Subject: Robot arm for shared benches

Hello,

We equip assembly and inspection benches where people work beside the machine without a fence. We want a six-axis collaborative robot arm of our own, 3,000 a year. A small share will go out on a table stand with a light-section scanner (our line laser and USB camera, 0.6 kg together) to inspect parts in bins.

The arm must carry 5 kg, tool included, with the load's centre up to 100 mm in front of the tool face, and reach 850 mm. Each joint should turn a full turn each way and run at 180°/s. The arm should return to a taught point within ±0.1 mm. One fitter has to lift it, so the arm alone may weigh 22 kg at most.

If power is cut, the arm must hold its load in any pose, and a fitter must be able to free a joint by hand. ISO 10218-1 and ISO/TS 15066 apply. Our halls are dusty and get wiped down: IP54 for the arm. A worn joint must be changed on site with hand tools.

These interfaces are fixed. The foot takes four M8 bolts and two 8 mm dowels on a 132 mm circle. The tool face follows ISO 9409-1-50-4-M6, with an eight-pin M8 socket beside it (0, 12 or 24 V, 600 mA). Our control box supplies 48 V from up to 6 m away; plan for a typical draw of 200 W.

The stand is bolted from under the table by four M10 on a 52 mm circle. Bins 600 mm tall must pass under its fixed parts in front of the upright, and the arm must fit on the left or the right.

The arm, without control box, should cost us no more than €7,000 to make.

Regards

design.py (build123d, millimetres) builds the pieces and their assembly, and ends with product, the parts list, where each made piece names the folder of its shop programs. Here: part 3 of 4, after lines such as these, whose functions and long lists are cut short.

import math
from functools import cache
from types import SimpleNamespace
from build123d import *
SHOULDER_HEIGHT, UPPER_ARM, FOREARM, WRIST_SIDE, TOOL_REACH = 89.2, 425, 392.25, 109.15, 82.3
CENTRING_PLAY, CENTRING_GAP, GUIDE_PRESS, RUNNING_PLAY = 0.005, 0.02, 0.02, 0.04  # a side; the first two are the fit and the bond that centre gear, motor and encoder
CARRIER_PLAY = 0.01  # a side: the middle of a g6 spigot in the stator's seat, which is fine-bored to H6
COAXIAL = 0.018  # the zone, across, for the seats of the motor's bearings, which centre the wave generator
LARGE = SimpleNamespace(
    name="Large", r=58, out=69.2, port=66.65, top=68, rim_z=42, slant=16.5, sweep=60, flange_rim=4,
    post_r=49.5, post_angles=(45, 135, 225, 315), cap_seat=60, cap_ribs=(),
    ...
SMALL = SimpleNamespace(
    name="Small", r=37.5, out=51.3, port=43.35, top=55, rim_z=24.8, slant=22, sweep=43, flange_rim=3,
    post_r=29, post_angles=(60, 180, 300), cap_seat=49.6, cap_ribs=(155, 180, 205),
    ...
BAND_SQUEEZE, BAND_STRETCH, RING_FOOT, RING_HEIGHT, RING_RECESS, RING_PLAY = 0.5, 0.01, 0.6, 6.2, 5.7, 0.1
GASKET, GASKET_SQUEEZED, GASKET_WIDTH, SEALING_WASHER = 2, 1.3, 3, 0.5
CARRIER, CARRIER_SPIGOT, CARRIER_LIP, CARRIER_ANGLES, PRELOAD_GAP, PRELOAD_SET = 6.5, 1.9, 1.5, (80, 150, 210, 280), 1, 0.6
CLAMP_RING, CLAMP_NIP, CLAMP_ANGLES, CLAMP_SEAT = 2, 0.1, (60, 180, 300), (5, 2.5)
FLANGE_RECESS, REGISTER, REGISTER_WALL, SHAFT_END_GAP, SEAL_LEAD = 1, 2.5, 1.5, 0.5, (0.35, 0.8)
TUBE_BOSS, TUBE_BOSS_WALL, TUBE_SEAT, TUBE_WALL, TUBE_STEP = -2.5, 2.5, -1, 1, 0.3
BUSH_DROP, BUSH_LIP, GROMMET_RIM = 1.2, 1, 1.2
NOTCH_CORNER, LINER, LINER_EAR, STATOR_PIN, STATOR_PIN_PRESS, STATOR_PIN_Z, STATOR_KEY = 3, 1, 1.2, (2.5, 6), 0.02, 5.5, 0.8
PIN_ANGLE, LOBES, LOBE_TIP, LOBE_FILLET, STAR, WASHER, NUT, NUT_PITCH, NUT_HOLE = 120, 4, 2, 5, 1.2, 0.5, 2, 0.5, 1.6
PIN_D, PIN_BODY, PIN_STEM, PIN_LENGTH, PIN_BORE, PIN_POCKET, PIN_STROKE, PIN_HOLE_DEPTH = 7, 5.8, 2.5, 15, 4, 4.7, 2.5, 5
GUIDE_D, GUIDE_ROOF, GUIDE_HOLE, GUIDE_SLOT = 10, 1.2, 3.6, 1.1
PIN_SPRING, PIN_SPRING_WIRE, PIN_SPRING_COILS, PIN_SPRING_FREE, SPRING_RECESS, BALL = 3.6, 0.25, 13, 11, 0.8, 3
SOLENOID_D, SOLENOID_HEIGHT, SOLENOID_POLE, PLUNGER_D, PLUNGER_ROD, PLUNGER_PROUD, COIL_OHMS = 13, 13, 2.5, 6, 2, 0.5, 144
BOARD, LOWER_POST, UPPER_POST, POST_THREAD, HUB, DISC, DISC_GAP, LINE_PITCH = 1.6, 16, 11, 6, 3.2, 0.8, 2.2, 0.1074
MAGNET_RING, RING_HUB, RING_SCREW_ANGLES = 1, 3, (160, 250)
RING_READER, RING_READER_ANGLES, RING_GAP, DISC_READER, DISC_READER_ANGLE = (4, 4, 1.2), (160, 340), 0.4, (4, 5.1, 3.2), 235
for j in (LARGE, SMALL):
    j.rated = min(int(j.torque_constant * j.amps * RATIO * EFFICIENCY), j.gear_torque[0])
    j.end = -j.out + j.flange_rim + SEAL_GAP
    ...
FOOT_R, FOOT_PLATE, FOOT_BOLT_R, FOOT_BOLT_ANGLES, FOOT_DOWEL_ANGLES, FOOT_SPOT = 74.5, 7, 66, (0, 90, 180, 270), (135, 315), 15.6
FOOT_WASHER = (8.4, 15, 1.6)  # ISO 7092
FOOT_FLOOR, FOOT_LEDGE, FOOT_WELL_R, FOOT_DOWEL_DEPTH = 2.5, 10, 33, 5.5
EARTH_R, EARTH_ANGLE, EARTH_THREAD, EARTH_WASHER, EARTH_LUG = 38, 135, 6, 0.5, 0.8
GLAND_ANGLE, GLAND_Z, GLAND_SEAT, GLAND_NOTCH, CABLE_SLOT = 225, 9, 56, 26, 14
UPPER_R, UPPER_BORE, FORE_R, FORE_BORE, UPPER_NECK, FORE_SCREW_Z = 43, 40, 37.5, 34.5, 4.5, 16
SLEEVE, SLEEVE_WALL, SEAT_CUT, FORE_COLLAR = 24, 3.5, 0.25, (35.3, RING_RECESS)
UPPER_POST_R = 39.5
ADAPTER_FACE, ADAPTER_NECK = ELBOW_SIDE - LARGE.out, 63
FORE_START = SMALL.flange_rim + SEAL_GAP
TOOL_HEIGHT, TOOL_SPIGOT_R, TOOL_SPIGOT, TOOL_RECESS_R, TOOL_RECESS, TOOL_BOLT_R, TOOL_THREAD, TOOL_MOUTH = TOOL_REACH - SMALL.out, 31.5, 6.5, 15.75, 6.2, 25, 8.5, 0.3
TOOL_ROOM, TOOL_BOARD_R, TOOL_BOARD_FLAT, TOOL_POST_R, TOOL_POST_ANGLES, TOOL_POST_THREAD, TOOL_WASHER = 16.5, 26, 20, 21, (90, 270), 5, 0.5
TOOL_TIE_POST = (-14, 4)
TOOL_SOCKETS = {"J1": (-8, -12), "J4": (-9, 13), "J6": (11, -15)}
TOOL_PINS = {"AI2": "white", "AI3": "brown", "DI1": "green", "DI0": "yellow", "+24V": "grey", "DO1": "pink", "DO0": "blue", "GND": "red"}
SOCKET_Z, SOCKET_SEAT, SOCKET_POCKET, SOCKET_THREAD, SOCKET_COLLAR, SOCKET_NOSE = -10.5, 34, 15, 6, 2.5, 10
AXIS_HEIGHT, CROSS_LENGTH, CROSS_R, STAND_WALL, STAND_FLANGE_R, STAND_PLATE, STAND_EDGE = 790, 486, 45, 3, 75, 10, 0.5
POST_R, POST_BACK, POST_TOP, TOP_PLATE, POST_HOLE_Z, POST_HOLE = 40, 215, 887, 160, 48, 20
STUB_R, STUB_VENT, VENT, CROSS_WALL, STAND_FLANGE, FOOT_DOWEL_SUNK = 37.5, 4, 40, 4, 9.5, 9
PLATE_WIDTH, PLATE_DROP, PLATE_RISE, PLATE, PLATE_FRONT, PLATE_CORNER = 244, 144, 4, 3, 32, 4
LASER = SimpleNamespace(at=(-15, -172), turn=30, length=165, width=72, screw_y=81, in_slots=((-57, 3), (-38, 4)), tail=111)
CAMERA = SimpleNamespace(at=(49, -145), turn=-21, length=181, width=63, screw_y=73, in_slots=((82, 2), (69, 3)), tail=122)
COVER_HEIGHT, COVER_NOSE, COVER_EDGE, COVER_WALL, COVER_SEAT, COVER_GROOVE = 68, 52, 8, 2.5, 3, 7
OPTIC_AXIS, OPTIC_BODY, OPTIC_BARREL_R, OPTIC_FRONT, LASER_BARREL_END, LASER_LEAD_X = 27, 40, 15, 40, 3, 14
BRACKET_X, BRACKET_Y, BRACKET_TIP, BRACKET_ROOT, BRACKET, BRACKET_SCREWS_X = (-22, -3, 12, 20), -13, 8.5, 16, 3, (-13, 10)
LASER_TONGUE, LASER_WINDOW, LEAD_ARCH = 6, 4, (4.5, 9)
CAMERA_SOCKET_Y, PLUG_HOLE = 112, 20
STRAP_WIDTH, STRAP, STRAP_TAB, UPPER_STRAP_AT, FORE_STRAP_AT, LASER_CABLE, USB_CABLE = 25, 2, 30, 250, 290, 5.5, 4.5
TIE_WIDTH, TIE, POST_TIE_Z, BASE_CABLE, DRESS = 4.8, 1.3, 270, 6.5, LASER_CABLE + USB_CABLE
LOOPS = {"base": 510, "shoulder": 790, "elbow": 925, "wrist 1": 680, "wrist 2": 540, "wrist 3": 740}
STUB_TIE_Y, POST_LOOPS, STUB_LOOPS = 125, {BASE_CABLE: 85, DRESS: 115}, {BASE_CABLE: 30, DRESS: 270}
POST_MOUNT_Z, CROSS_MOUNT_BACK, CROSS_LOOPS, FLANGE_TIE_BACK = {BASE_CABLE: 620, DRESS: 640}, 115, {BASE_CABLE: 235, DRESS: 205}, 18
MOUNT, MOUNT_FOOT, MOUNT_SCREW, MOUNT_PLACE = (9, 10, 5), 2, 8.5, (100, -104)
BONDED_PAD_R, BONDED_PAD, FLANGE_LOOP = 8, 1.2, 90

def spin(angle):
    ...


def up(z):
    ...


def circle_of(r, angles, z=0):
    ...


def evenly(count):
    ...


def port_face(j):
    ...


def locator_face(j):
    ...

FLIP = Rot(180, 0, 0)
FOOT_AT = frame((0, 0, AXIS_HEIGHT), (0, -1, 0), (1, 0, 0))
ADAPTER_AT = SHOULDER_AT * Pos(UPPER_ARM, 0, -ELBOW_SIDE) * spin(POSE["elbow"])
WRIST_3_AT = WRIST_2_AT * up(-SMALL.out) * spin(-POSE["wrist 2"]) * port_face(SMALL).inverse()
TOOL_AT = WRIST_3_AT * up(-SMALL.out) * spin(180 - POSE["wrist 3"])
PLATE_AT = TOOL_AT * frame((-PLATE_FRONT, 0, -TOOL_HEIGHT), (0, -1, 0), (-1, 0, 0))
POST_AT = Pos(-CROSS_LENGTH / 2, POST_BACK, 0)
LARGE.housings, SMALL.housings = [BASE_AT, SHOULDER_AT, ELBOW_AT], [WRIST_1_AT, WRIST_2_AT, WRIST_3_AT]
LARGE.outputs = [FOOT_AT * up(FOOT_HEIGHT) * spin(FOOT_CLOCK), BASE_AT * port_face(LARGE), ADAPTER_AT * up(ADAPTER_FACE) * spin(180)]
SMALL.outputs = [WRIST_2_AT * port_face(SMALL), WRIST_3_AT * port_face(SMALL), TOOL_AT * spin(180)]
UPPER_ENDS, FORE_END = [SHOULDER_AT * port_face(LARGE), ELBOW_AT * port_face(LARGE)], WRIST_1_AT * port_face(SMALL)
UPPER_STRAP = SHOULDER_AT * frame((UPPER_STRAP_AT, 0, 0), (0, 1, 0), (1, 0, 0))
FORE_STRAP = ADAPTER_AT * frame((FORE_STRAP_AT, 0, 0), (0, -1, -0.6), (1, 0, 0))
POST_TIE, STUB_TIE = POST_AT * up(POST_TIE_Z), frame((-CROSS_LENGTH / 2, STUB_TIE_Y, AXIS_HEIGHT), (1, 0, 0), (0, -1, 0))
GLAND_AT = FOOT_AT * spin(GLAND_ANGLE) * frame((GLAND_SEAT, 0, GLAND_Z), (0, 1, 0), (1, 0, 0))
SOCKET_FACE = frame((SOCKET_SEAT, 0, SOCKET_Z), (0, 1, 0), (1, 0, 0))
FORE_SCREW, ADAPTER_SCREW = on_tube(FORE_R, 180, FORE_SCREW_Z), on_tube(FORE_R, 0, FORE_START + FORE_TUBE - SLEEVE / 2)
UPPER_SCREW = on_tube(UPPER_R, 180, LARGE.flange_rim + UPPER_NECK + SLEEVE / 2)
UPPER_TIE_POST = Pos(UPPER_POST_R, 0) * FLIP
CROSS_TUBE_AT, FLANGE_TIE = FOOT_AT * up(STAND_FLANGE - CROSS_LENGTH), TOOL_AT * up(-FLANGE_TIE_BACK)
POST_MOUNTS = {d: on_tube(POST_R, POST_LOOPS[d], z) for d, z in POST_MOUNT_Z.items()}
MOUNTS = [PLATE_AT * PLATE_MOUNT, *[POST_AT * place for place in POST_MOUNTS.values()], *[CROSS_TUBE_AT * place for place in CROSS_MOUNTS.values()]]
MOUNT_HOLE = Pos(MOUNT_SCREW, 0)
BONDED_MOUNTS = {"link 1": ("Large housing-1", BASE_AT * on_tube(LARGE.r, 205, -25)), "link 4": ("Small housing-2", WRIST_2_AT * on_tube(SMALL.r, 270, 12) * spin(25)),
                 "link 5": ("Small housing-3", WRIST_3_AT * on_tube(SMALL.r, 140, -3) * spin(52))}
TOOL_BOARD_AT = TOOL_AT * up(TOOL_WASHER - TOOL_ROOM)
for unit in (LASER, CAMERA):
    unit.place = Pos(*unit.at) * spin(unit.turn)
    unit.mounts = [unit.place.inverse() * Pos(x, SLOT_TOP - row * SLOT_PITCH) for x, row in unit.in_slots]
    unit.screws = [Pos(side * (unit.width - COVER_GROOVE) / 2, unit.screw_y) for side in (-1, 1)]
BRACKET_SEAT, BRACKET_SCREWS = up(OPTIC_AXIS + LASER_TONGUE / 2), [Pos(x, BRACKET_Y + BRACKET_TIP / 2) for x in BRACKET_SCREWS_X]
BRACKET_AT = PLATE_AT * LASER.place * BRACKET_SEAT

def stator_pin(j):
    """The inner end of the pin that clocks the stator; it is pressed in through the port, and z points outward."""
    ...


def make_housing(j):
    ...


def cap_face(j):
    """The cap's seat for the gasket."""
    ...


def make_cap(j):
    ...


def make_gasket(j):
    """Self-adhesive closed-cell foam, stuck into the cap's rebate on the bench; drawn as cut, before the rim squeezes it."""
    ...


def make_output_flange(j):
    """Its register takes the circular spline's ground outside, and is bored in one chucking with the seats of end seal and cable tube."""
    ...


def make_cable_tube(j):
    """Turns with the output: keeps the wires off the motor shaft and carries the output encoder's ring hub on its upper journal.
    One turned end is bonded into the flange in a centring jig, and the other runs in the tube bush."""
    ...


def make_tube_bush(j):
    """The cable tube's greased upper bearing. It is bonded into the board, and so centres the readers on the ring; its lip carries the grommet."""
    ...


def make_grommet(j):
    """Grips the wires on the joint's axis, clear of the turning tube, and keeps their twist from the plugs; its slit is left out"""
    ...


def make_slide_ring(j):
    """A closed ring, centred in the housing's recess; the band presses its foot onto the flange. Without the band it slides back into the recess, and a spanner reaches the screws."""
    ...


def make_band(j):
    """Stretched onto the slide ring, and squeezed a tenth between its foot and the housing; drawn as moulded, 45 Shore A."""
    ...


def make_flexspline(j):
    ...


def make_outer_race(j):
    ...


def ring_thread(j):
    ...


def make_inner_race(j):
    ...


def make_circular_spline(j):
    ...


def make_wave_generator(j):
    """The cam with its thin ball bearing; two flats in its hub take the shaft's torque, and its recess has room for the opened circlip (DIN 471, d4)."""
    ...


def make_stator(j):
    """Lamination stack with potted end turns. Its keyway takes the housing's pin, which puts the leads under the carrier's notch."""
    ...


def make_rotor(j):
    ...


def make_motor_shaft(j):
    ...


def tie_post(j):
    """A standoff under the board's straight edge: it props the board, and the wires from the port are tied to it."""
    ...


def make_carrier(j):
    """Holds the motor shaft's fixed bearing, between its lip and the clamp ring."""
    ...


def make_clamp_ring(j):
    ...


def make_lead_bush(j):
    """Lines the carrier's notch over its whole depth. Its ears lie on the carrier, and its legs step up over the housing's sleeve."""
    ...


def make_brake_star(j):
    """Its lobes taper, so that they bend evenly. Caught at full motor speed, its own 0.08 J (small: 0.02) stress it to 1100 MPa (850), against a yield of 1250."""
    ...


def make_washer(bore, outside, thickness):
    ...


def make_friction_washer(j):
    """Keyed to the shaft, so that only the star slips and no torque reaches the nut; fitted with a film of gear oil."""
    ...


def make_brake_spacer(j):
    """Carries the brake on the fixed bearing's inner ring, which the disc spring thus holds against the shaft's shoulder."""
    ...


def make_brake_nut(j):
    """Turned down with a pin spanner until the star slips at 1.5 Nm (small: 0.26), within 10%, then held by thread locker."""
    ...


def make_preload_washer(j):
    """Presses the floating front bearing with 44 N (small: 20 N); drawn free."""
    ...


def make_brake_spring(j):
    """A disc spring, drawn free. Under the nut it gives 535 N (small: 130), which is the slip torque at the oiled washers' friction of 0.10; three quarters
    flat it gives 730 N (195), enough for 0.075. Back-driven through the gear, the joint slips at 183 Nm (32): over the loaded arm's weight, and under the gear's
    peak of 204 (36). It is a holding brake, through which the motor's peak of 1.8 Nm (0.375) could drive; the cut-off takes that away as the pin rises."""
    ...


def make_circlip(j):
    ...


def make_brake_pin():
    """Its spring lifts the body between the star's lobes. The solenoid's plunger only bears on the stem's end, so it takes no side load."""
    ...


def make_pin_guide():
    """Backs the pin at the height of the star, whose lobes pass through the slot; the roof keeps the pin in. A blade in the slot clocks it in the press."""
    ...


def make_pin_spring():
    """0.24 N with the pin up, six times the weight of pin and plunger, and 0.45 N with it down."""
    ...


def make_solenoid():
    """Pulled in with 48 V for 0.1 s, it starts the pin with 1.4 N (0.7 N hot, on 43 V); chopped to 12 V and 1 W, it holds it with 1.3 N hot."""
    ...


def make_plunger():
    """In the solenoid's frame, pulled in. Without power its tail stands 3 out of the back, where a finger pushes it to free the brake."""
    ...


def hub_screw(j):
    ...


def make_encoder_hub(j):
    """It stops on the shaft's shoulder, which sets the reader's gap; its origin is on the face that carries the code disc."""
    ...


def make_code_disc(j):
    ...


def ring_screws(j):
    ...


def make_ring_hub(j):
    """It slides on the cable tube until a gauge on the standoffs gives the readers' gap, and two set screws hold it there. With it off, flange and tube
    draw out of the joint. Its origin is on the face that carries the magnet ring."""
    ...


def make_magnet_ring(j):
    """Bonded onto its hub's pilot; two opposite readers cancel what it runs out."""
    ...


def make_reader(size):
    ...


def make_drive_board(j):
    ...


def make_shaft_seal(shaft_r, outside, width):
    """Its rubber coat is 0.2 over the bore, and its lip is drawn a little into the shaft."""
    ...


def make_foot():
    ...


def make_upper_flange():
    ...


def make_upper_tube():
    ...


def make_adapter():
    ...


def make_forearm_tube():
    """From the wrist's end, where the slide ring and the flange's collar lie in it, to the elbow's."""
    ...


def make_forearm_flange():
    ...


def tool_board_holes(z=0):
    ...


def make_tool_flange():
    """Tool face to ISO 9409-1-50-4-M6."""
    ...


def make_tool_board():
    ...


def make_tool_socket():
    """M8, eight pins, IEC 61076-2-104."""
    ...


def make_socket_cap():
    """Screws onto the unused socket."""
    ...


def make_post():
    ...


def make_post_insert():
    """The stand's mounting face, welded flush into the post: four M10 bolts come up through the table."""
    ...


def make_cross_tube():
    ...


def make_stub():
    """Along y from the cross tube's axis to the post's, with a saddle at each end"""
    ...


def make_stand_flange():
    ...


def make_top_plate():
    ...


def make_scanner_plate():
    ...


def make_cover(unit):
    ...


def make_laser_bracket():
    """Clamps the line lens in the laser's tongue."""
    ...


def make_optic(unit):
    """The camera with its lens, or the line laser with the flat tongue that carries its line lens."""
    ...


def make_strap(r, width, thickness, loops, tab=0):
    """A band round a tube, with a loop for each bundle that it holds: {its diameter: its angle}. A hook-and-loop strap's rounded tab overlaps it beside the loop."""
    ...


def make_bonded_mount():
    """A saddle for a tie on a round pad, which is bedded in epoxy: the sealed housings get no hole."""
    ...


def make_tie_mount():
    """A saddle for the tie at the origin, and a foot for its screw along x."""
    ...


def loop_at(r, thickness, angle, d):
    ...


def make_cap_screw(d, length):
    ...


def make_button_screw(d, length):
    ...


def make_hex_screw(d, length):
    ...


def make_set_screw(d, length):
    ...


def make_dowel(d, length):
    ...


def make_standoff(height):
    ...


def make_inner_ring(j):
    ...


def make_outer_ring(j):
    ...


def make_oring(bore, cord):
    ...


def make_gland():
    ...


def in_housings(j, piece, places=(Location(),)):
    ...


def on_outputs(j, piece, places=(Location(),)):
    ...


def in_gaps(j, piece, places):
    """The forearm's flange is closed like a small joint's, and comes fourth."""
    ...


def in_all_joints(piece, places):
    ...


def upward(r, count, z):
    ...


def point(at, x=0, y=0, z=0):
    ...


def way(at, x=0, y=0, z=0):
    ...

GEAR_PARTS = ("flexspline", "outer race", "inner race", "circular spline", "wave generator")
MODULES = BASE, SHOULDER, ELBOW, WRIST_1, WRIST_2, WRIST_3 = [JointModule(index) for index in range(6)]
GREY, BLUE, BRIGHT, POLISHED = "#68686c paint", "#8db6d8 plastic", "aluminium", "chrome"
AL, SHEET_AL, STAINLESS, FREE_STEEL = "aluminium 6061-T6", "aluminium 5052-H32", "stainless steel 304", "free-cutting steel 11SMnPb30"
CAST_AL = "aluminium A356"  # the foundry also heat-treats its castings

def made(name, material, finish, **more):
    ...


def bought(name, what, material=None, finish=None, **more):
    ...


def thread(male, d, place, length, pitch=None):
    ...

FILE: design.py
def module_pieces(j):
    gear = f"strain wave reducer size {j.gear_size}, 100:1, hat type, with crossed roller bearing, {j.gear_torque[0]} Nm mean, {j.gear_torque[1]} Nm peak, {j.gear_torque[2]} Nm momentary"
    motor = f"frameless servo motor {2 * j.stator_r:g} x {j.stator}, 48 V, {j.torque_constant} Nm/A, {j.amps} A rated, {j.peak_amps} A peak"
    grams = dict(zip(GEAR_PARTS + ("stator", "rotor"), (120, 350, 330, 200, 190, 740, 230) if j is LARGE else (44, 135, 135, 46, 28, 150, 33)))
    race_threads = [thread(False, j.screw, place, ring_thread(j)) for place in circle_of(j.ring_bolt_r, evenly(j.ring_screws), j.hub + j.ring)]
    pieces = (
        made("housing", CAST_AL, GREY) | made("cap", "PC-ABS V0", BLUE) | made("cap gasket", "foam", "black rubber") | made("output flange", "aluminium 7075-T6", BRIGHT)
        | made("cable tube", STAINLESS, "stainless steel") | made("slide ring", "PTFE", "grey plastic") | made("band", "rubber NBR", "black rubber")
        | made("motor shaft", "alloy steel 42CrMo4", "steel", threads=[thread(True, 2 * j.neck_r, up(j.thread_z), j.shaft_top - HUB - j.thread_z, NUT_PITCH)])
        | made("brake nut", FREE_STEEL, "blackened steel", threads=[thread(False, 2 * j.neck_r, up(0), NUT, NUT_PITCH)])
        | made("brake spacer", FREE_STEEL, "blackened steel") | made("clamp ring", "steel DC01", "blackened steel") | made("tube bush", "brass C360", "brass")
        | made("bearing carrier", AL, BRIGHT) | made("friction washer", "phosphor bronze", "bronze")
        | made("brake star", "steel C45", "blackened steel") | made("encoder hub", AL, BRIGHT) | made("drive board", "FR4", "green plastic")
        | made("brake spring", "spring steel", "blackened steel", flexible=True) | made("ring hub", FREE_STEEL, "blackened steel") | made("lead bush", "rubber NBR", "black rubber")
        | {part: {"bought": gear, "material": "alloy steel 42CrMo4", "finish": "steel", "grams": grams[part]} for part in GEAR_PARTS}
        | bought("stator", motor, "steel", "copper", grams=grams["stator"]) | bought("rotor", motor, "steel", "blackened steel", grams=grams["rotor"])
        | bought("cap screw", "ISO4762 M3x8", finish="stainless steel") | bought("flange screw", f"ISO4017 M{j.screw}x{j.flange_screw}")
        | bought("gear screw", f"ISO4762 M{j.screw}x{j.gear_screw}") | bought("spline screw", f"ISO4762 M{j.screw}x{j.ring_screw}")
        | bought("carrier screw", f"ISO4762 M{j.screw}x{j.carrier_screw}") | bought("hub screw", "ISO4026 M2x3") | bought("clamp screw", f"ISO4762 M2.5x{j.clamp_screw}")
        | bought("grommet", f"slit cable grommet for a {2 * (j.tube_r - TUBE_WALL)} mm hole, bore {j.grommet_bore}", "rubber NBR", "black rubber")
        | bought("brim O-ring", f"ORING {j.brim_oring}x{j.cord}") | bought("spline O-ring", f"ORING {j.ring_oring}x{j.cord}")
        | bought("shaft seal", f"radial shaft seal {2 * j.shaft_r:g} x {j.seal[0]} x {j.seal[1]}", "rubber NBR", "black rubber")
        | bought("end seal", f"radial shaft seal {2 * j.land_r:g} x {j.end_seal[0]} x {j.end_seal[1]}", "rubber NBR", "black rubber")
        | bought("bearing inner ring", f"BEARING {j.bearing[0]}") | bought("bearing outer ring", f"BEARING {j.bearing[0]}")
        | bought("preload washer", f"wave spring washer for a {j.bearing[1]} mm bearing", "spring steel", "blackened steel", flexible=True)
        | bought("circlip", f"circlip DIN 471 {2 * j.neck_r:g} x {j.clip[0]}", "spring steel", "blackened steel", flexible=True)
        | bought("code disc", f"reflective encoder disc {2 * j.magnet_r + 13:g} mm, {j.lines} lines on a track of {2 * j.disc_reader_r:g} mm", "glass", "chrome")
        | bought("magnet ring", f"absolute encoder magnet ring {j.magnet_bore} x {2 * j.magnet_r:g} x {MAGNET_RING}", "steel", "dark grey plastic"))
    pieces["inner race"]["threads"] = race_threads
    return {f"{j.name} {name}": {key: f"{j.name.lower()}_{value}" if key == "folder" else value for key, value in piece.items()} for name, piece in pieces.items()}


def standoff(name, height):
    threads = [thread(True, 3, up(0), -POST_THREAD), thread(False, 3, up(height), -POST_THREAD - 1)]
    return bought(name, f"hexagon spacer M3 x {height}, male and female", "brass C360", "brass", threads=threads)


def optic(name, what, unit, grams):
    tongue = [thread(False, 2.5, BRACKET_SEAT * screw, -LASER_TONGUE) for screw in BRACKET_SCREWS if unit is LASER]
    return bought(name, what, AL, "black paint", grams=grams, threads=[thread(False, 4, mount, 8) for mount in unit.mounts] + tongue)


def all_pieces():
    solenoid = f"push solenoid {SOLENOID_D} x {SOLENOID_HEIGHT}, 12 V 1 W, {COIL_OHMS} ohm, for fourfold voltage at pull-in, {PIN_STROKE} mm stroke, through rod, board mount"
    return (
        module_pieces(LARGE) | module_pieces(SMALL)
        | made("Brake pin", "alloy steel 42CrMo4", "steel") | made("Pin spring", "spring steel", "steel") | made("Pin guide", "phosphor bronze", "bronze")
        | bought("Solenoid", solenoid, "steel", "zinc steel", grams=9) | bought("Plunger", solenoid, "steel", "steel", grams=2)
        | bought("Disc reader", f"reflective optical encoder sensor 3.3 V, {1 / LINE_PITCH:.1f} lines a mm, on a 1.6 mm solder-down carrier", "PC", "black plastic")
        | bought("Ring reader", "absolute magnetic encoder sensor 3.3 V", "PC", "black plastic") | bought("Ring screw", "ISO4026 M2x3")
        | bought("Stator pin", f"ISO2338 {STATOR_PIN[0]}x{STATOR_PIN[1]}") | bought("Foot washer", "small plain washer ISO 7092, 8.4 x 15 x 1.6", STAINLESS, "stainless steel")
        | standoff("Lower standoff", LOWER_POST) | standoff("Upper standoff", UPPER_POST) | bought("Locating screw", "ISO4762 M3x12", finish="stainless steel")
        | bought("Sealing washer", "nylon sealing washer 3.1 x 6 x 0.5", "PA6", "white plastic") | bought("Wrist locating screw", "ISO4026 M3x12") | bought("Clocking screw", "ISO4026 M3x6")
        | made("Foot", AL, BRIGHT) | bought("Foot bolt", "ISO4762 M8x18", finish="stainless steel") | bought("Foot dowel", "ISO2338 8x14")
        | bought("Cable gland", "GLAND M12") | bought("Earth screw", "ISO4762 M4x6") | bought("Earth washer", "serrated lock washer DIN 6798 A 4.3", "spring steel", "zinc steel")
        | made("Upper flange", AL, BRIGHT) | made("Upper tube", AL, BRIGHT) | bought("Upper tube screw", "ISO4762 M4x12", finish="stainless steel")
        | made("Elbow adapter", CAST_AL, GREY) | made("Forearm tube", AL, BRIGHT) | made("Forearm flange", "aluminium 7075-T6", BRIGHT) | bought("Forearm screw", "ISO4026 M3x6")
        | made("Tool flange", AL, BRIGHT) | made("Tool board", "FR4", "green plastic") | bought("Tool board washer", "NYLON M3") | bought("Tool board screw", "ISO4762 M3x6")
        | bought("Tool socket", "M8 panel connector, 8 pins, 30 V 1.5 A, with leads", "brass C360", "nickel",
                 threads=[thread(True, 8, up(0), -SOCKET_THREAD, 1), thread(True, 8, up(SOCKET_COLLAR), SOCKET_NOSE - SOCKET_COLLAR, 1)])
        | bought("Socket cap", "M8 screw cap for a connector", "brass C360", "nickel", threads=[thread(False, 8, up(SOCKET_NOSE), -SOCKET_THREAD, 1)]) | standoff("Tie post", UPPER_POST)
        | bought("Tool dowel", "ISO2338 6x8") | bought("Tool screw", "ISO4762 M6x10", finish="stainless steel")
        | made("Post", STAINLESS, POLISHED) | made("Stub", STAINLESS, POLISHED) | made("Cross tube", STAINLESS, POLISHED) | made("Post insert", STAINLESS, "stainless steel")
        | made("Stand flange", STAINLESS, "stainless steel") | made("Top plate", STAINLESS, "stainless steel") | made("Scanner plate", SHEET_AL, BRIGHT)
        | optic("Line laser", "line laser scanner 12 V 3 W", LASER, 280) | optic("Camera", "industrial camera with lens, USB 5 V 3 W", CAMERA, 330)
        | bought("Optic screw", "ISO4762 M4x8") | made("Laser cover", "ABS", "#f4560a plastic") | made("Camera cover", "ABS", "#e6e6e0 plastic")
        | bought("Cover screw", "ISO4762 M3x6", finish="stainless steel")
        | made("Laser bracket", SHEET_AL, "black paint") | bought("Bracket screw", "ISO4762 M2.5x8", finish="stainless steel")
        | bought("Upper strap", "hook-and-loop cable strap 25 x 400", "fabric", "black fabric") | bought("Forearm strap", "hook-and-loop cable strap 25 x 350", "fabric", "black fabric")
        | bought("Tie mount", "screw-on cable tie mount, M4", "PA6", "black plastic") | bought("Mount screw", "ISO7380 M4x6", finish="stainless steel")
        | bought("Bonded mount", "glue-on cable tie mount, round, 16 mm", "PA6", "black plastic")
        | bought("Flange tie", "cable tie 4.8 x 300", "PA6", "black plastic", flexible=True)
        | bought("Post tie", "cable tie 4.8 x 370", "PA6", "black plastic", flexible=True) | bought("Stub tie", "cable tie 4.8 x 370", "PA6", "black plastic", flexible=True))


def all_tolerances():
    """The gear's shoulder and seat are the datums of the front motor bearing, the carrier's face and spigot those of the rear one; the pin's guide is held by its interference alone."""
    closer = {"Pin guide": {"features": [{"at": [GUIDE_D / 2 + GUIDE_PRESS, 0, PIN_HOLE_DEPTH / 2], "size": "h6"}]}}
    for j in (LARGE, SMALL):
        gear_seat, spigot = [0, j.gear_r, (j.end + j.shoulder) / 2], [CARRIER_PLAY - j.stator_r, 0, j.deck - CARRIER_SPIGOT / 2]
        front, rear = [{"at": [-j.bearing_r, 0, z + j.bearing_width / 2], "size": "H7", "position": COAXIAL} for z in (j.front_bearing, j.rear_bearing)]
        closer[f"{j.name} housing"] = {"datums": [[-j.bolt_r, 0, j.shoulder], gear_seat, point(port_face(j), y=j.port_r, z=-j.spigot / 2)],
                                       "features": [{"at": [-j.stator_r, 0, j.deck - CARRIER_SPIGOT], "size": "H6"}, front]}
        closer[f"{j.name} bearing carrier"] = {"datums": [[-j.stator_r - 1, 0, j.deck], spigot], "features": [{"at": spigot, "size": "js6"}, rear]}
    return closer


# ---- Wiring. Power and a bus pair go from board to board; each side of a joint holds them short of their plugs.
# Through base, shoulder and wrists they run as loose fine wires, and the grommet is pushed home with the joint at mid-travel, where they lie straight.
# A whole turn then twists the 125 mm from grommet to flange by 2880 degrees a metre, and the AWG22 wires, two to a pole, bear 2990;
# the wrists' 95 mm take 3780, and their AWG26 wires bear 3950. The elbow's twist spreads along the forearm.
# The bus pair is twisted everywhere but in these loose stretches, of which none is over 0.2 m.

POWER = SimpleNamespace(name="power", tube="J1", port="J2", nets={"+48V": "red", "GND": "black"})
BUS = SimpleNamespace(name="bus", tube="J4", port="J5", nets={"BUS_A": "white", "BUS_B": "blue"})
SMALL.pins = {"+48V": (1,), "GND": (2,), "BUS_A": (1,), "BUS_B": (2,)}
LARGE.pins = SMALL.pins | {"+48V": (1, 2), "GND": (3, 4)}
LARGE.wire, SMALL.wire = "AWG22 PTFE flex", "AWG26 PTFE flex"
BUS_WIRE, BUS_AMPS, FUSE_NET = "AWG26 PTFE flex", 0.1, "+48V_IN"

LARGE.tails, SMALL.tails, TOOL_TAILS = {"J1": 38, "J2": 22, "J4": 40, "J5": 38}, {"J1": 27, "J2": 36, "J4": 29, "J5": 38}, {"J1": 23, "J4": 23}
BESIDE_POST, TOOL_WIRE_Z = 4.1, -9


def socket_on(m, ref):
    lying = m.j is LARGE and ref in ("J1", "J2", "J3")
    return {"board": m("drive board"), "ref": ref, "out": way(m.at, x=1) if lying else way(m.at, z=1)}


def tube_end(m):
    """One end of a jumper: its hold, each pair's plug with the tail that leads to it, and the way onward."""
    j, tails = m.j, {}
    for pair in (POWER, BUS):
        (x, y), lying = j.sockets[pair.tube], j is LARGE and pair is POWER
        arch = [point(m.at, -7, y, j.bush_top + 8)] if lying else [point(m.at, x / 2, y / 2, j.top - 4)]
        tails[pair.name] = socket_on(m, pair.tube), [j.tails[pair.tube], *arch]
    hold = {"by": m("grommet"), "at": point(m.at, z=j.bush_top - BUSH_LIP / 2), "along": way(m.at, z=1), "after": m("grommet")}
    return SimpleNamespace(hold=hold, pins=j.pins, tails=tails, onward=[point(m.at), point(m.at, z=-j.out)])


def port_tails(m, longer=0):
    """Up past the board's straight edge."""
    j, tails, edge = m.j, {}, m.j.board_flat + BESIDE_POST
    for pair in (POWER, BUS):
        (x, y), lying = j.sockets[pair.port], j is LARGE and pair is POWER
        arch = [] if lying else [point(m.at, (x + edge) / 2, 0.7 * y, j.board_top + 14.5)]
        tails[pair.name] = socket_on(m, pair.port), [j.tails[pair.port] + longer, point(m.at, edge + 0.5, 0.3 * y, j.board_top), *arch]
    return tails


def port_end(m):
    j = m.j
    hold = {"tie": m("Lower standoff", -1), "at": point(m.at * tie_post(j), BESIDE_POST, 0, LOWER_POST / 2), "along": way(m.at, z=1)}
    return SimpleNamespace(hold=hold, pins=j.pins, tails=port_tails(m), onward=[point(m.at, (j.r + j.stator_r) / 2 + 2, 0, j.deck - 3)], laid=m("Lower standoff"), plugged=m("Upper standoff"))


def upper_arm_end(n, m):
    hold = {"tie": f"Tie post-{n + 2}", "at": point(UPPER_ENDS[n] * UPPER_TIE_POST, -BESIDE_POST - 0.5, 0, UPPER_POST / 2), "along": way(m.at, x=1)}
    return SimpleNamespace(hold=hold, pins=LARGE.pins, tails=port_tails(m, 13), onward=[point(UPPER_ENDS[n], UPPER_POST_R - 7, 0, SLEEVE)], laid="Tie post-3", plugged=f"Locating screw-{n + 4}")


def tool_end():
    tie_x = TOOL_TIE_POST[0]
    tails = {pair.name: ({"board": "Tool board-1", "ref": pair.tube}, [TOOL_TAILS[pair.tube], point(TOOL_AT, tie_x - 8, TOOL_SOCKETS[pair.tube][1] / 2, TOOL_WIRE_Z - 1)]) for pair in (POWER, BUS)}
    hold = {"tie": "Tie post-1", "at": point(TOOL_AT, tie_x, 0, TOOL_WIRE_Z), "along": way(TOOL_AT, x=1)}
    return SimpleNamespace(hold=hold, pins=SMALL.pins, tails=tails, onward=[], laid="Tie post-1", plugged="Tie post-1")


def tail_runs(side, end):
    return [{"via": [side, *tail, f"{side} {pair}"], "cover": "twisted"} for pair, (_, tail) in end.tails.items()]


def jumper(name, joined, wire, amps, length, a, b, between=(), to_fuse=False, **lay):
    """End b is tied in on the bench; end a is threaded through and plugged after the step 'joined'."""
    return {"name": name, "after": b.laid, "holds": {"in": a.hold, "out": b.hold},
            "ends": {f"{side} {pair}": {**plug, "after": step} for side, end, step in (("in", a, joined), ("out", b, b.plugged)) for pair, (plug, _) in end.tails.items()},
            "runs": [{"via": ["in", length, *a.onward, *between, *b.onward[::-1], "out"], **lay}, *tail_runs("in", a), *tail_runs("out", b)],
            "wires": [[f"{net}>{FUSE_NET}" if to_fuse and net == "+48V" else net, f"in {pair.name}.{first}", f"out {pair.name}.{second}", f"{size} {colour}",
                       load / min(len(a.pins[net]), len(b.pins[net]))]
                      for pair, size, load in ((POWER, wire, amps), (BUS, BUS_WIRE, BUS_AMPS)) for net, colour in pair.nets.items() for first, second in zip(a.pins[net], b.pins[net])]}


def motor_leads(m):
    """They come with their plug on, and are slid sideways into the carrier's notch before it is lowered."""
    j, exit_at, (x, y) = m.j, m.at * spin(m.j.lead_angle), m.j.sockets["J3"]
    stator = {"on": m("stator"), "by": "lead", "at": point(exit_at, j.lead_r, 0, j.stator_z + j.stator), "out": way(m.at, z=1), "row": way(exit_at, y=1), "pitch": j.lead_pitch}
    points = [point(exit_at, j.lead_r + 2, 0, j.carrier_top + 3), point(m.at, j.board_flat + 3, y, j.board_z - 3),
              point(m.at, j.board_flat + 1, y, j.board_top + 3) if j is LARGE else point(m.at, x + 6, y, j.board_top + 14.5)]
    return {"name": f"{m.name.capitalize()} motor", "after": m("stator"), "ends": {"motor": stator, "drive": {**socket_on(m, "J3"), "after": m("Upper standoff")}},
            "runs": [["motor", j.lead_length, *points, "drive"]],
            "wires": [[phase, f"motor.{pin}", f"drive.{pin}", f"{j.lead_wire} {colour}", j.amps] for pin, phase, colour in ((1, "U", "red"), (2, "V", "white"), (3, "W", "black"))]}


def in_loop(copy, at, r, thickness, angle, d):
    return {"by": copy, "at": point(at * loop_at(r, thickness, angle, d)), "along": way(at, z=1), "after": copy}


def on_saddle(copy, at, d):
    return {"tie": copy, "at": point(at, z=MOUNT[2] + d / 2), "along": way(at, x=1)}


def on_mount(n, d):
    return on_saddle(f"Tie mount-{n + 1}", MOUNTS[n], d)


def stand_holds(d):
    n = list(POST_MOUNTS).index(d)
    return {"post": in_loop("Post tie-1", POST_TIE, POST_R, TIE, POST_LOOPS[d], d), "post top": on_mount(1 + n, d),
            "stub": in_loop("Stub tie-1", STUB_TIE, STUB_R, TIE, STUB_LOOPS[d], d), "cross tube": on_mount(3 + n, d)}


def scanner_cables():
    """Strapped outside the arm and held on every link, so that each joint has a loop of its own that takes its two turns. Wrist 3's is a loose coil round the tool flange."""
    laser, camera = PLATE_AT * LASER.place, PLATE_AT * CAMERA.place
    flange = FLANGE_TIE * loop_at(SMALL.r, TIE, FLANGE_LOOP, DRESS)
    coil = [point(WRIST_3_AT * spin(angle), r, 0, z) for angle, r, z in (
        (185, 55, -38), (230, 58, -53), (270, 60, -56), (315, 65, -58), (0, 85, -60), (40, 130, -64), (75, 180, -68), (105, 170, -68), (135, 100, -68), (160, 55, -68))]
    return {"name": "Scanner", "after": "Optic screw-1",
            "ends": {"computer": {"by": "open", "at": point(POST_AT, -20, 140, 7), "out": [0, -1, 0]},
                     "laser": {"on": "Line laser-1", "by": "lead", "at": point(laser, LASER_LEAD_X, LASER.tail, LASER_CABLE), "out": way(laser, y=1)},
                     "camera": {"on": "Camera-1", "by": "USB-B", "at": point(camera, y=CAMERA_SOCKET_Y), "out": way(camera, z=-1), "row": way(camera, x=1)}},
            "holds": {**stand_holds(DRESS), "upper arm": in_loop("Upper strap-1", UPPER_STRAP, UPPER_R, STRAP, 0, DRESS), "forearm": in_loop("Forearm strap-1", FORE_STRAP, FORE_R, STRAP, 0, DRESS),
                      **{link: on_saddle(f"Bonded mount-{n}", at, DRESS) for n, (link, (_, at)) in enumerate(BONDED_MOUNTS.items(), 1)},
                      "flange": {"tie": "Flange tie-1", "at": point(flange), "along": way(flange, y=1), "after": "Flange tie-1"}, "plate": on_mount(0, DRESS)},
            "runs": [{"cover": "ties", "via": [
                      "computer", 325, [-263, 268, 70], "post", POST_MOUNT_Z[DRESS] - POST_TIE_Z + 1, "post top", 322, [-280, 248, 680], [-335, 218, 705], [-330, 190, 748], [-262, 165, 753], "stub",
                      185, [-215, 70, 765], [-165, 55, 805], "cross tube",
                      LOOPS["base"], [-55, 62, 815], [-15, 105, 785], [-25, 160, 740], [-70, 185, 735], [-90, 160, 780], [-45, 115, 815], [10, 80, 815], "link 1",
                      LOOPS["shoulder"], [120, 80, 785], [145, 110, 690], [150, 110, 590], [145, 45, 540], [135, -20, 580], [135, -45, 670], [148, -100, 705], [168, -155, 660], "upper arm",
                      LOOPS["elbow"], [222, -150, 480], [246, -120, 385], [228, -95, 295], [190, -70, 215], [115, -50, 175], [40, -35, 180], [-11, -20, 222], [-26, -10, 305], [-35, -5, 390], "forearm",
                      LOOPS["wrist 1"], [-169, -52, 478], [-234, -62, 497], [-290, -70, 470], [-300, -80, 390], [-280, -100, 300], [-215, -130, 275], [-160, -160, 320], [-150, -180, 385], [-175, -190, 413], "link 4",
                      LOOPS["wrist 2"], [-265, -165, 410], [-300, -110, 375], [-315, -35, 365], [-315, 15, 425], [-310, -25, 480], [-315, -105, 490], "link 5",
                      LOOPS["wrist 3"], *coil, "flange",
                      357, [-345, -215, 400], [-314, -225, 398], [-245, -196, 402], [-168, -180, 372], [-140, -185, 335], [-168, -196, 295], "plate"]},
                     ["plate", 175, point(PLATE_AT, 40, -90, -35), point(PLATE_AT, 55, -58, -78), "camera"],
                     ["plate", 328, point(PLATE_AT, -10, -70, -18), point(PLATE_AT, -50, -8, -28), point(PLATE_AT, -74, 14, -10), point(laser, LASER_LEAD_X + 3, LASER.length + 14, LASER_CABLE),
                      point(laser, LASER_LEAD_X, LASER.length - 10, LASER_CABLE), "laser"]],
            "cables": [{"kind": "2x0.5 black robot cable", "d": LASER_CABLE, "from": "computer", "to": "laser", "cores": [["+12V", "1", "1", "brown", 0.3], ["0V", "2", "2", "blue", 0.3]]},
                       {"kind": "black USB robot cable", "d": USB_CABLE, "from": "computer", "to": "camera", "amps": 0.6}]}


def base_cable():
    """From the control box, 6 m away, up the post and in at the gland. Its jacket ends in the foot, where each power core is crimped to the finer wire that twists in the joint."""
    inward, earth = FOOT_AT * spin(GLAND_ANGLE), FOOT_AT * spin(EARTH_ANGLE)
    cores = [(net, f"joint {pair.name}.{pin}", size, colour, mm2, amps) for pair, size, mm2, amps in ((POWER, LARGE.wire, 0.75, 3), (BUS, BUS_WIRE, 0.14, BUS_AMPS))
             for net, colour in pair.nets.items() for pin in LARGE.pins[net]] + [("PE", "earth.1", "AWG18 PTFE flex", "green-yellow", 0.75, 0)]
    joint = tube_end(BASE)
    return {"name": "Base cable", "after": "Foot bolt-1",
            "ends": {"box": {"by": "open", "at": point(POST_AT, 4, 140, 5), "out": [0, -1, 0]},
                     "jacket": {"by": "strip", "at": point(inward, FOOT_WELL_R - 2, 0, GLAND_Z), "along": way(inward, x=-1)},
                     **{f"joint {pair}": {**plug, "after": "Locating screw-1", "fitted_in_place": True} for pair, (plug, _) in joint.tails.items()},
                     "earth": {"on": "Earth screw-1", "by": "ring M4", "at": point(earth, EARTH_R, 0, FOOT_LEDGE + EARTH_WASHER), "out": way(earth, x=-1), "row": way(earth, z=1)}},
            "holds": {"gland": {"by": "Cable gland-1", "at": point(GLAND_AT, z=7), "along": way(GLAND_AT, z=1)}, "joint": joint.hold, **stand_holds(BASE_CABLE)},
            "runs": [["box", 330, point(POST_AT, 4, POST_R + 10, 70), "post", POST_MOUNT_Z[BASE_CABLE] - POST_TIE_Z + 1, "post top",
                      280, point(POST_AT, 30, POST_R, AXIS_HEIGHT - 80), point(POST_AT, POST_R + 5, -10, AXIS_HEIGHT), "stub",
                      155, point(POST_AT, 55, -155, AXIS_HEIGHT + 19), "cross tube", 165, point(GLAND_AT, 0, -65, 25), point(GLAND_AT, 0, -22, 46), "gland", 32, "jacket"],
                     ["jacket", 177, point(inward, 14, 0, GLAND_Z - 1), *joint.onward[::-1], "joint"], *tail_runs("joint", joint),
                     ["jacket", 45, point(inward, 10, -10, GLAND_Z), "earth"]],
            "cables": [{"kind": "5x0.75 + 2x0.14 PTFE robot cable", "d": BASE_CABLE, "from": "box", "to": "jacket",
                        "cores": [[net, str(pin), str(pin), f"{colour} {mm2} mm2", amps] for pin, (net, _, _, colour, mm2, amps) in enumerate(cores, 1)]}],
            "wires": [[net, f"jacket.{pin}", end, f"{size} {colour}", amps] for pin, (net, end, size, colour, _, amps) in enumerate(cores, 1)]}


def tool_leads():
    back = TOOL_AT * SOCKET_FACE * up(-SOCKET_THREAD)
    pins = {str(pin): point(back * place) for pin, place in enumerate([*circle_of(1.8, evenly(7)), up(0)], 1)}
    return {"name": "Tool socket", "after": "Tool socket-1", "runs": [["socket", 25, point(TOOL_AT, 14, -3, SOCKET_Z + 1), "board"]],
            "ends": {"socket": {"on": "Tool socket-1", "by": "lead", "at": point(back), "out": way(back, z=-1), "pins": pins}, "board": {"board": "Tool board-1", "ref": "J6", "fitted_in_place": True}},
            "wires": [[net, f"socket.{pin}", f"board.{pin}", f"AWG28 PTFE {colour}", 0.6] for pin, (net, colour) in enumerate(TOOL_PINS.items(), 1)]}


def all_harnesses():
    forearm = [point(ADAPTER_AT, x, 0, z) for x, z in ((10, 18), (ADAPTER_NECK, 0), (FOREARM - SMALL.port - 10, 0))]
    return [
        base_cable(), jumper("Shoulder", "Locating screw-2", LARGE.wire, 6, 184, tube_end(SHOULDER), port_end(BASE)),
        jumper("Upper arm", "Locating screw-4", LARGE.wire, 4, 304, upper_arm_end(0, SHOULDER), upper_arm_end(1, ELBOW), cover="twisted"),
        jumper("Elbow", "Small band-4", "AWG20 PTFE flex", 3, 550, tube_end(ELBOW), port_end(WRIST_1), forearm, to_fuse=True, cover="twisted"),
        jumper("Wrist 1", "Small band-1", SMALL.wire, 2, 137, tube_end(WRIST_1), port_end(WRIST_2), to_fuse=True),
        jumper("Wrist 2", "Small band-2", SMALL.wire, 1.5, 137, tube_end(WRIST_2), port_end(WRIST_3), to_fuse=True),
        jumper("Wrist 3", "Small band-3", SMALL.wire, 0.4, 119, tube_end(WRIST_3), tool_end()),
        *[motor_leads(m) for m in MODULES], tool_leads(), scanner_cables()]


if __name__ == "__main__":
    upper_flange, stand_flange = make_upper_flange(), make_stand_flange()
    earth_at = FOOT_AT * spin(EARTH_ANGLE) * Pos(EARTH_R, 0, FOOT_LEDGE)
    assembly = Compound(children=[
        POST_AT * make_post(),  # Post-1
        POST_AT * make_post_insert(),  # Post insert-1
        Pos(-CROSS_LENGTH / 2, 0, AXIS_HEIGHT) * make_stub(),  # Stub-1
        CROSS_TUBE_AT * make_cross_tube(),  # Cross tube-1
        FOOT_AT * up(-STAND_FLANGE) * stand_flange,  # Stand flange-1
        FOOT_AT * up(STAND_FLANGE - CROSS_LENGTH) * FLIP * spin(90) * stand_flange,  # Stand flange-2
        POST_AT * up(POST_TOP) * make_top_plate(),  # Top plate-1
        FOOT_AT * make_foot(),  # Foot-1
        *[FOOT_AT * place * make_washer(*FOOT_WASHER) for place in circle_of(FOOT_BOLT_R, FOOT_BOLT_ANGLES, FOOT_PLATE)],  # Foot washer
        *[FOOT_AT * place * make_cap_screw(8, 18) for place in circle_of(FOOT_BOLT_R, FOOT_BOLT_ANGLES, FOOT_PLATE + FOOT_WASHER[2])],  # Foot bolt
        *[FOOT_AT * place * make_dowel(8, 14) for place in circle_of(FOOT_BOLT_R, FOOT_DOWEL_ANGLES, -FOOT_DOWEL_SUNK)],  # Foot dowel
        GLAND_AT * make_gland(),  # Cable gland-1
        earth_at * make_washer(4.3, 8, EARTH_WASHER),  # Earth washer-1
        earth_at * up(EARTH_WASHER + EARTH_LUG) * make_cap_screw(4, 6),  # Earth screw-1
        *in_housings(LARGE, make_housing(LARGE)),  # Large housing
        *in_housings(LARGE, make_cap(LARGE)),  # Large cap
        *in_housings(LARGE, make_gasket(LARGE), [cap_face(LARGE) * up(-GASKET)]),  # Large cap gasket
        *in_housings(LARGE, make_cap_screw(3, 8), circle_of(LARGE.post_r, LARGE.post_angles, LARGE.cap_seat + SEALING_WASHER)),  # Large cap screw
        *on_outputs(LARGE, make_output_flange(LARGE)),  # Large output flange
        *on_outputs(LARGE, make_cable_tube(LARGE), [up(TUBE_SEAT)]),  # Large cable tube
        *on_outputs(LARGE, make_shaft_seal(LARGE.land_r, *LARGE.end_seal), [up(LARGE.hub) * FLIP]),  # Large end seal
        *in_gaps(LARGE, make_hex_screw(LARGE.screw, LARGE.flange_screw), circle_of(LARGE.bolt_r, LARGE.flange_angles, LARGE.flange_rim)),  # Large flange screw
        *in_gaps(LARGE, make_slide_ring(LARGE), [up(LARGE.flange_rim)]),  # Large slide ring
        *in_gaps(LARGE, make_band(LARGE), [up(LARGE.flange_rim + RING_FOOT - BAND_SQUEEZE / 2)]),  # Large band
        *in_housings(LARGE, make_flexspline(LARGE), [up(-LARGE.out)]),  # Large flexspline
        *in_housings(LARGE, make_outer_race(LARGE), [up(-LARGE.out)]),  # Large outer race
        *on_outputs(LARGE, make_inner_race(LARGE)),  # Large inner race
        *on_outputs(LARGE, make_circular_spline(LARGE)),  # Large circular spline
        *in_housings(LARGE, make_wave_generator(LARGE), [up(LARGE.cam_z)]),  # Large wave generator
        *in_housings(LARGE, make_oring(LARGE.brim_oring, LARGE.cord), [up(LARGE.shoulder - 0.4 * LARGE.cord)]),  # Large brim O-ring
        *on_outputs(LARGE, make_oring(LARGE.ring_oring, LARGE.cord), [up(LARGE.hub + 0.4 * LARGE.cord)]),  # Large spline O-ring
        *in_housings(LARGE, make_cap_screw(LARGE.screw, LARGE.gear_screw), upward(LARGE.bolt_r, LARGE.gear_screws, LARGE.roller_from - LARGE.out)),  # Large gear screw
        *on_outputs(LARGE, make_cap_screw(LARGE.screw, LARGE.ring_screw), upward(LARGE.ring_bolt_r, LARGE.ring_screws, FLANGE_RECESS)),  # Large spline screw
        *in_housings(LARGE, make_shaft_seal(LARGE.shaft_r, *LARGE.seal), [up(LARGE.shoulder)]),  # Large shaft seal
        *in_housings(LARGE, make_stator(LARGE), [up(LARGE.stator_z)]),  # Large stator
        *in_housings(LARGE, make_rotor(LARGE), [up(LARGE.rotor_z)]),  # Large rotor
        *in_housings(LARGE, make_motor_shaft(LARGE)),  # Large motor shaft
        *in_housings(LARGE, make_inner_ring(LARGE), [up(LARGE.front_bearing), up(LARGE.rear_bearing)]),  # Large bearing inner ring
        *in_housings(LARGE, make_outer_ring(LARGE), [up(LARGE.front_bearing), up(LARGE.rear_bearing)]),  # Large bearing outer ring
        *in_housings(LARGE, make_preload_washer(LARGE), [up(LARGE.front_seat - PRELOAD_SET / 2)]),  # Large preload washer
        *in_housings(LARGE, make_carrier(LARGE)),  # Large bearing carrier
        *in_housings(LARGE, make_clamp_ring(LARGE), [up(LARGE.rear_bearing - CLAMP_RING)]),  # Large clamp ring
        *in_housings(LARGE, make_cap_screw(2.5, LARGE.clamp_screw), circle_of(LARGE.clamp_bolt_r, CLAMP_ANGLES, LARGE.carrier_top - CLAMP_SEAT[1])),  # Large clamp screw
        *in_housings(LARGE, make_cap_screw(LARGE.screw, LARGE.carrier_screw), circle_of(LARGE.carrier_bolt_r, CARRIER_ANGLES, LARGE.carrier_top)),  # Large carrier screw
        *in_housings(LARGE, make_lead_bush(LARGE), [spin(LARGE.lead_angle) * up(LARGE.carrier_top)]),  # Large lead bush
        *in_housings(LARGE, make_circlip(LARGE), [up(LARGE.clip_z) * spin(90)]),  # Large circlip
        *in_housings(LARGE, make_brake_spacer(LARGE)),  # Large brake spacer
        *in_housings(LARGE, make_friction_washer(LARGE), [up(LARGE.star_z - WASHER), up(LARGE.star_z + STAR)]),  # Large friction washer
        *in_housings(LARGE, make_brake_star(LARGE), [up(LARGE.star_z)]),  # Large brake star
        *in_housings(LARGE, make_brake_spring(LARGE), [up(LARGE.star_z + STAR + WASHER - LARGE.spring_set / 2)]),  # Large brake spring
        *in_housings(LARGE, make_brake_nut(LARGE), [up(LARGE.nut_z)]),  # Large brake nut
        *in_housings(LARGE, make_encoder_hub(LARGE), [up(LARGE.shaft_top)]),  # Large encoder hub
        *in_housings(LARGE, make_set_screw(2, 3), [up(LARGE.shaft_top) * hub_screw(LARGE)]),  # Large hub screw
        *in_housings(LARGE, make_code_disc(LARGE), [up(LARGE.shaft_top)]),  # Large code disc
        *in_housings(LARGE, make_ring_hub(LARGE), [up(LARGE.magnet_z)]),  # Large ring hub
        *on_outputs(LARGE, make_magnet_ring(LARGE), [up(LARGE.out + LARGE.magnet_z)]),  # Large magnet ring
        *in_housings(LARGE, make_drive_board(LARGE), [up(LARGE.board_z)]),  # Large drive board
        *in_housings(LARGE, make_tube_bush(LARGE)),  # Large tube bush
        *in_housings(LARGE, make_grommet(LARGE)),  # Large grommet
        *in_housings(SMALL, make_housing(SMALL)),  # Small housing
        *in_housings(SMALL, make_cap(SMALL)),  # Small cap
        *in_housings(SMALL, make_gasket(SMALL), [cap_face(SMALL) * up(-GASKET)]),  # Small cap gasket
        *in_housings(SMALL, make_cap_screw(3, 8), circle_of(SMALL.post_r, SMALL.post_angles, SMALL.cap_seat + SEALING_WASHER)),  # Small cap screw
        *on_outputs(SMALL, make_output_flange(SMALL)),  # Small output flange
        *on_outputs(SMALL, make_cable_tube(SMALL), [up(TUBE_SEAT)]),  # Small cable tube
        *on_outputs(SMALL, make_shaft_seal(SMALL.land_r, *SMALL.end_seal), [up(SMALL.hub) * FLIP]),  # Small end seal
        *in_gaps(SMALL, make_hex_screw(SMALL.screw, SMALL.flange_screw), circle_of(SMALL.bolt_r, SMALL.flange_angles, SMALL.flange_rim)),  # Small flange screw
        *in_gaps(SMALL, make_slide_ring(SMALL), [up(SMALL.flange_rim)]),  # Small slide ring
        *in_gaps(SMALL, make_band(SMALL), [up(SMALL.flange_rim + RING_FOOT - BAND_SQUEEZE / 2)]),  # Small band
        *in_housings(SMALL, make_flexspline(SMALL), [up(-SMALL.out)]),  # Small flexspline
        *in_housings(SMALL, make_outer_race(SMALL), [up(-SMALL.out)]),  # Small outer race
        *on_outputs(SMALL, make_inner_race(SMALL)),  # Small inner race
        *on_outputs(SMALL, make_circular_spline(SMALL)),  # Small circular spline
        *in_housings(SMALL, make_wave_generator(SMALL), [up(SMALL.cam_z)]),  # Small wave generator
        *in_housings(SMALL, make_oring(SMALL.brim_oring, SMALL.cord), [up(SMALL.shoulder - 0.4 * SMALL.cord)]),  # Small brim O-ring
        *on_outputs(SMALL, make_oring(SMALL.ring_oring, SMALL.cord), [up(SMALL.hub + 0.4 * SMALL.cord)]),  # Small spline O-ring
        *in_housings(SMALL, make_cap_screw(SMALL.screw, SMALL.gear_screw), upward(SMALL.bolt_r, SMALL.gear_screws, SMALL.roller_from - SMALL.out)),  # Small gear screw
        *on_outputs(SMALL, make_cap_screw(SMALL.screw, SMALL.ring_screw), upward(SMALL.ring_bolt_r, SMALL.ring_screws, FLANGE_RECESS)),  # Small spline screw
        *in_housings(SMALL, make_shaft_seal(SMALL.shaft_r, *SMALL.seal), [up(SMALL.shoulder)]),  # Small shaft seal
        *in_housings(SMALL, make_stator(SMALL), [up(SMALL.stator_z)]),  # Small stator
        *in_housings(SMALL, make_rotor(SMALL), [up(SMALL.rotor_z)]),  # Small rotor
        *in_housings(SMALL, make_motor_shaft(SMALL)),  # Small motor shaft
        *in_housings(SMALL, make_inner_ring(SMALL), [up(SMALL.front_bearing), up(SMALL.rear_bearing)]),  # Small bearing inner ring
        *in_housings(SMALL, make_outer_ring(SMALL), [up(SMALL.front_bearing), up(SMALL.rear_bearing)]),  # Small bearing outer ring
        *in_housings(SMALL, make_preload_washer(SMALL), [up(SMALL.front_seat - PRELOAD_SET / 2)]),  # Small preload washer
        *in_housings(SMALL, make_carrier(SMALL)),  # Small bearing carrier
        *in_housings(SMALL, make_clamp_ring(SMALL), [up(SMALL.rear_bearing - CLAMP_RING)]),  # Small clamp ring
        *in_housings(SMALL, make_cap_screw(2.5, SMALL.clamp_screw), circle_of(SMALL.clamp_bolt_r, CLAMP_ANGLES, SMALL.carrier_top - CLAMP_SEAT[1])),  # Small clamp screw
        *in_housings(SMALL, make_cap_screw(SMALL.screw, SMALL.carrier_screw), circle_of(SMALL.carrier_bolt_r, CARRIER_ANGLES, SMALL.carrier_top)),  # Small carrier screw
        *in_housings(SMALL, make_lead_bush(SMALL), [spin(SMALL.lead_angle) * up(SMALL.carrier_top)]),  # Small lead bush
        *in_housings(SMALL, make_circlip(SMALL), [up(SMALL.clip_z) * spin(90)]),  # Small circlip
        *in_housings(SMALL, make_brake_spacer(SMALL)),  # Small brake spacer
        *in_housings(SMALL, make_friction_washer(SMALL), [up(SMALL.star_z - WASHER), up(SMALL.star_z + STAR)]),  # Small friction washer
        *in_housings(SMALL, make_brake_star(SMALL), [up(SMALL.star_z)]),  # Small brake star
        *in_housings(SMALL, make_brake_spring(SMALL), [up(SMALL.star_z + STAR + WASHER - SMALL.spring_set / 2)]),  # Small brake spring
        *in_housings(SMALL, make_brake_nut(SMALL), [up(SMALL.nut_z)]),  # Small brake nut
        *in_housings(SMALL, make_encoder_hub(SMALL), [up(SMALL.shaft_top)]),  # Small encoder hub
        *in_housings(SMALL, make_set_screw(2, 3), [up(SMALL.shaft_top) * hub_screw(SMALL)]),  # Small hub screw
        *in_housings(SMALL, make_code_disc(SMALL), [up(SMALL.shaft_top)]),  # Small code disc
        *in_housings(SMALL, make_ring_hub(SMALL), [up(SMALL.magnet_z)]),  # Small ring hub
        *on_outputs(SMALL, make_magnet_ring(SMALL), [up(SMALL.out + SMALL.magnet_z)]),  # Small magnet ring
        *in_housings(SMALL, make_drive_board(SMALL), [up(SMALL.board_z)]),  # Small drive board
        *in_housings(SMALL, make_tube_bush(SMALL)),  # Small tube bush
        *in_housings(SMALL, make_grommet(SMALL)),  # Small grommet
        *in_all_joints(make_dowel(*STATOR_PIN), lambda j: [stator_pin(j)]),  # Stator pin
        *in_all_joints(make_set_screw(2, 3), lambda j: [up(j.magnet_z) * place for place in ring_screws(j)]),  # Ring screw
        *in_all_joints(make_brake_pin(), lambda j: circle_of(j.pin_r, [PIN_ANGLE], j.pin_z)),  # Brake pin
        *in_all_joints(make_pin_guide(), lambda j: circle_of(j.pin_r, [PIN_ANGLE], j.pin_z)),  # Pin guide
        *in_all_joints(make_pin_spring(), lambda j: circle_of(j.pin_r, [PIN_ANGLE], j.pin_z - SPRING_RECESS)),  # Pin spring
        *in_all_joints(make_plunger(), lambda j: circle_of(j.pin_r, [PIN_ANGLE], j.board_top)),  # Plunger
        *in_all_joints(make_solenoid(), lambda j: circle_of(j.pin_r, [PIN_ANGLE], j.board_top)),  # Solenoid
        *in_all_joints(make_reader(DISC_READER), lambda j: circle_of(j.disc_reader_r, [DISC_READER_ANGLE], j.board_z)),  # Disc reader
        *in_all_joints(make_reader(RING_READER), lambda j: circle_of(j.ring_reader_r, RING_READER_ANGLES, j.board_z)),  # Ring reader
        *in_all_joints(make_standoff(LOWER_POST), lambda j: [*circle_of(j.post_r, j.post_angles, j.carrier_top), tie_post(j)]),  # Lower standoff
        *in_all_joints(make_standoff(UPPER_POST), lambda j: circle_of(j.post_r, j.post_angles, j.board_top)),  # Upper standoff

        *in_all_joints(make_washer(3.1, 6, SEALING_WASHER), lambda j: circle_of(j.post_r, j.post_angles, j.cap_seat)),  # Sealing washer
        *[at * locator_face(LARGE) * make_cap_screw(3, 12) for at in LARGE.outputs + UPPER_ENDS],  # Locating screw
        *in_gaps(SMALL, make_set_screw(3, 12), [locator_face(SMALL)]),  # Wrist locating screw
        *[at * upper_flange for at in UPPER_ENDS],  # Upper flange
        UPPER_ENDS[0] * up(LARGE.flange_rim + UPPER_NECK) * make_upper_tube(),  # Upper tube-1
        *[at * place * make_cap_screw(4, 12) for at in UPPER_ENDS for place in circle_of(LARGE.bolt_r, LARGE.flange_angles, LARGE.flange_rim)],  # Upper tube screw
        ADAPTER_AT * make_adapter(),  # Elbow adapter-1
        FORE_END * up(FORE_START) * make_forearm_tube(),  # Forearm tube-1
        FORE_END * make_forearm_flange(),  # Forearm flange-1
        FORE_END * FORE_SCREW * make_set_screw(3, 6),  # Forearm screw-1
        *[at * make_set_screw(3, 6) for at in (*[end * UPPER_SCREW for end in UPPER_ENDS], FORE_END * ADAPTER_SCREW)],  # Clocking screw
        TOOL_AT * make_tool_flange(),  # Tool flange-1
        TOOL_BOARD_AT * make_tool_board(),  # Tool board-1
        *[TOOL_AT * place * make_washer(3.2, 7, TOOL_WASHER) for place in tool_board_holes(-TOOL_ROOM)],  # Tool board washer
        *[TOOL_BOARD_AT * place * make_cap_screw(3, 6) for place in circle_of(TOOL_POST_R, TOOL_POST_ANGLES, BOARD)],  # Tool board screw
        *[at * make_standoff(UPPER_POST) for at in (TOOL_BOARD_AT * Pos(*TOOL_TIE_POST, BOARD) * spin(90), *[end * UPPER_TIE_POST for end in UPPER_ENDS])],  # Tie post
        TOOL_AT * SOCKET_FACE * make_tool_socket(),  # Tool socket-1
        TOOL_AT * SOCKET_FACE * make_socket_cap(),  # Socket cap-1
        TOOL_AT * Pos(TOOL_BOLT_R, 0, -TOOL_HEIGHT - PLATE) * make_dowel(6, 8),  # Tool dowel-1
        PLATE_AT * make_scanner_plate(),  # Scanner plate-1
        *[TOOL_AT * place * make_cap_screw(6, 10) for place in upward(TOOL_BOLT_R, 4, -TOOL_HEIGHT - PLATE)],  # Tool screw
        PLATE_AT * LASER.place * make_optic(LASER),  # Line laser-1
        BRACKET_AT * make_laser_bracket(),  # Laser bracket-1
        *[BRACKET_AT * screw * up(BRACKET) * make_cap_screw(2.5, 8) for screw in BRACKET_SCREWS],  # Bracket screw
        PLATE_AT * CAMERA.place * make_optic(CAMERA),  # Camera-1
        *[PLATE_AT * unit.place * mount * up(-PLATE) * FLIP * make_cap_screw(4, 8) for unit in (LASER, CAMERA) for mount in unit.mounts],  # Optic screw
        PLATE_AT * LASER.place * make_cover(LASER),  # Laser cover-1
        PLATE_AT * CAMERA.place * make_cover(CAMERA),  # Camera cover-1
        *[PLATE_AT * unit.place * screw * up(COVER_SEAT) * make_cap_screw(3, 6) for unit in (LASER, CAMERA) for screw in unit.screws],  # Cover screw
        UPPER_STRAP * make_strap(UPPER_R, STRAP_WIDTH, STRAP, {DRESS: 0}, STRAP_TAB),  # Upper strap-1
        FORE_STRAP * make_strap(FORE_R, STRAP_WIDTH, STRAP, {DRESS: 0}, STRAP_TAB),  # Forearm strap-1
        POST_TIE * make_strap(POST_R, TIE_WIDTH, TIE, POST_LOOPS),  # Post tie-1
        STUB_TIE * make_strap(STUB_R, TIE_WIDTH, TIE, STUB_LOOPS),  # Stub tie-1
        FLANGE_TIE * make_strap(SMALL.r, TIE_WIDTH, TIE, {}),  # Flange tie-1
        *[at * make_tie_mount() for at in MOUNTS],  # Tie mount
        *[at * MOUNT_HOLE * up(MOUNT_FOOT) * make_button_screw(4, 6) for at in MOUNTS],  # Mount screw
        *[at * make_bonded_mount() for _, at in BONDED_MOUNTS.values()],  # Bonded mount
    ])

    product = {
        "name": "Six-axis collaborative robot arm with scanner, on a T-stand",
        "yearly": 3000,  # arms; far fewer get this stand and scanner
        "pieces": all_pieces(),
        "tolerances": all_tolerances(),
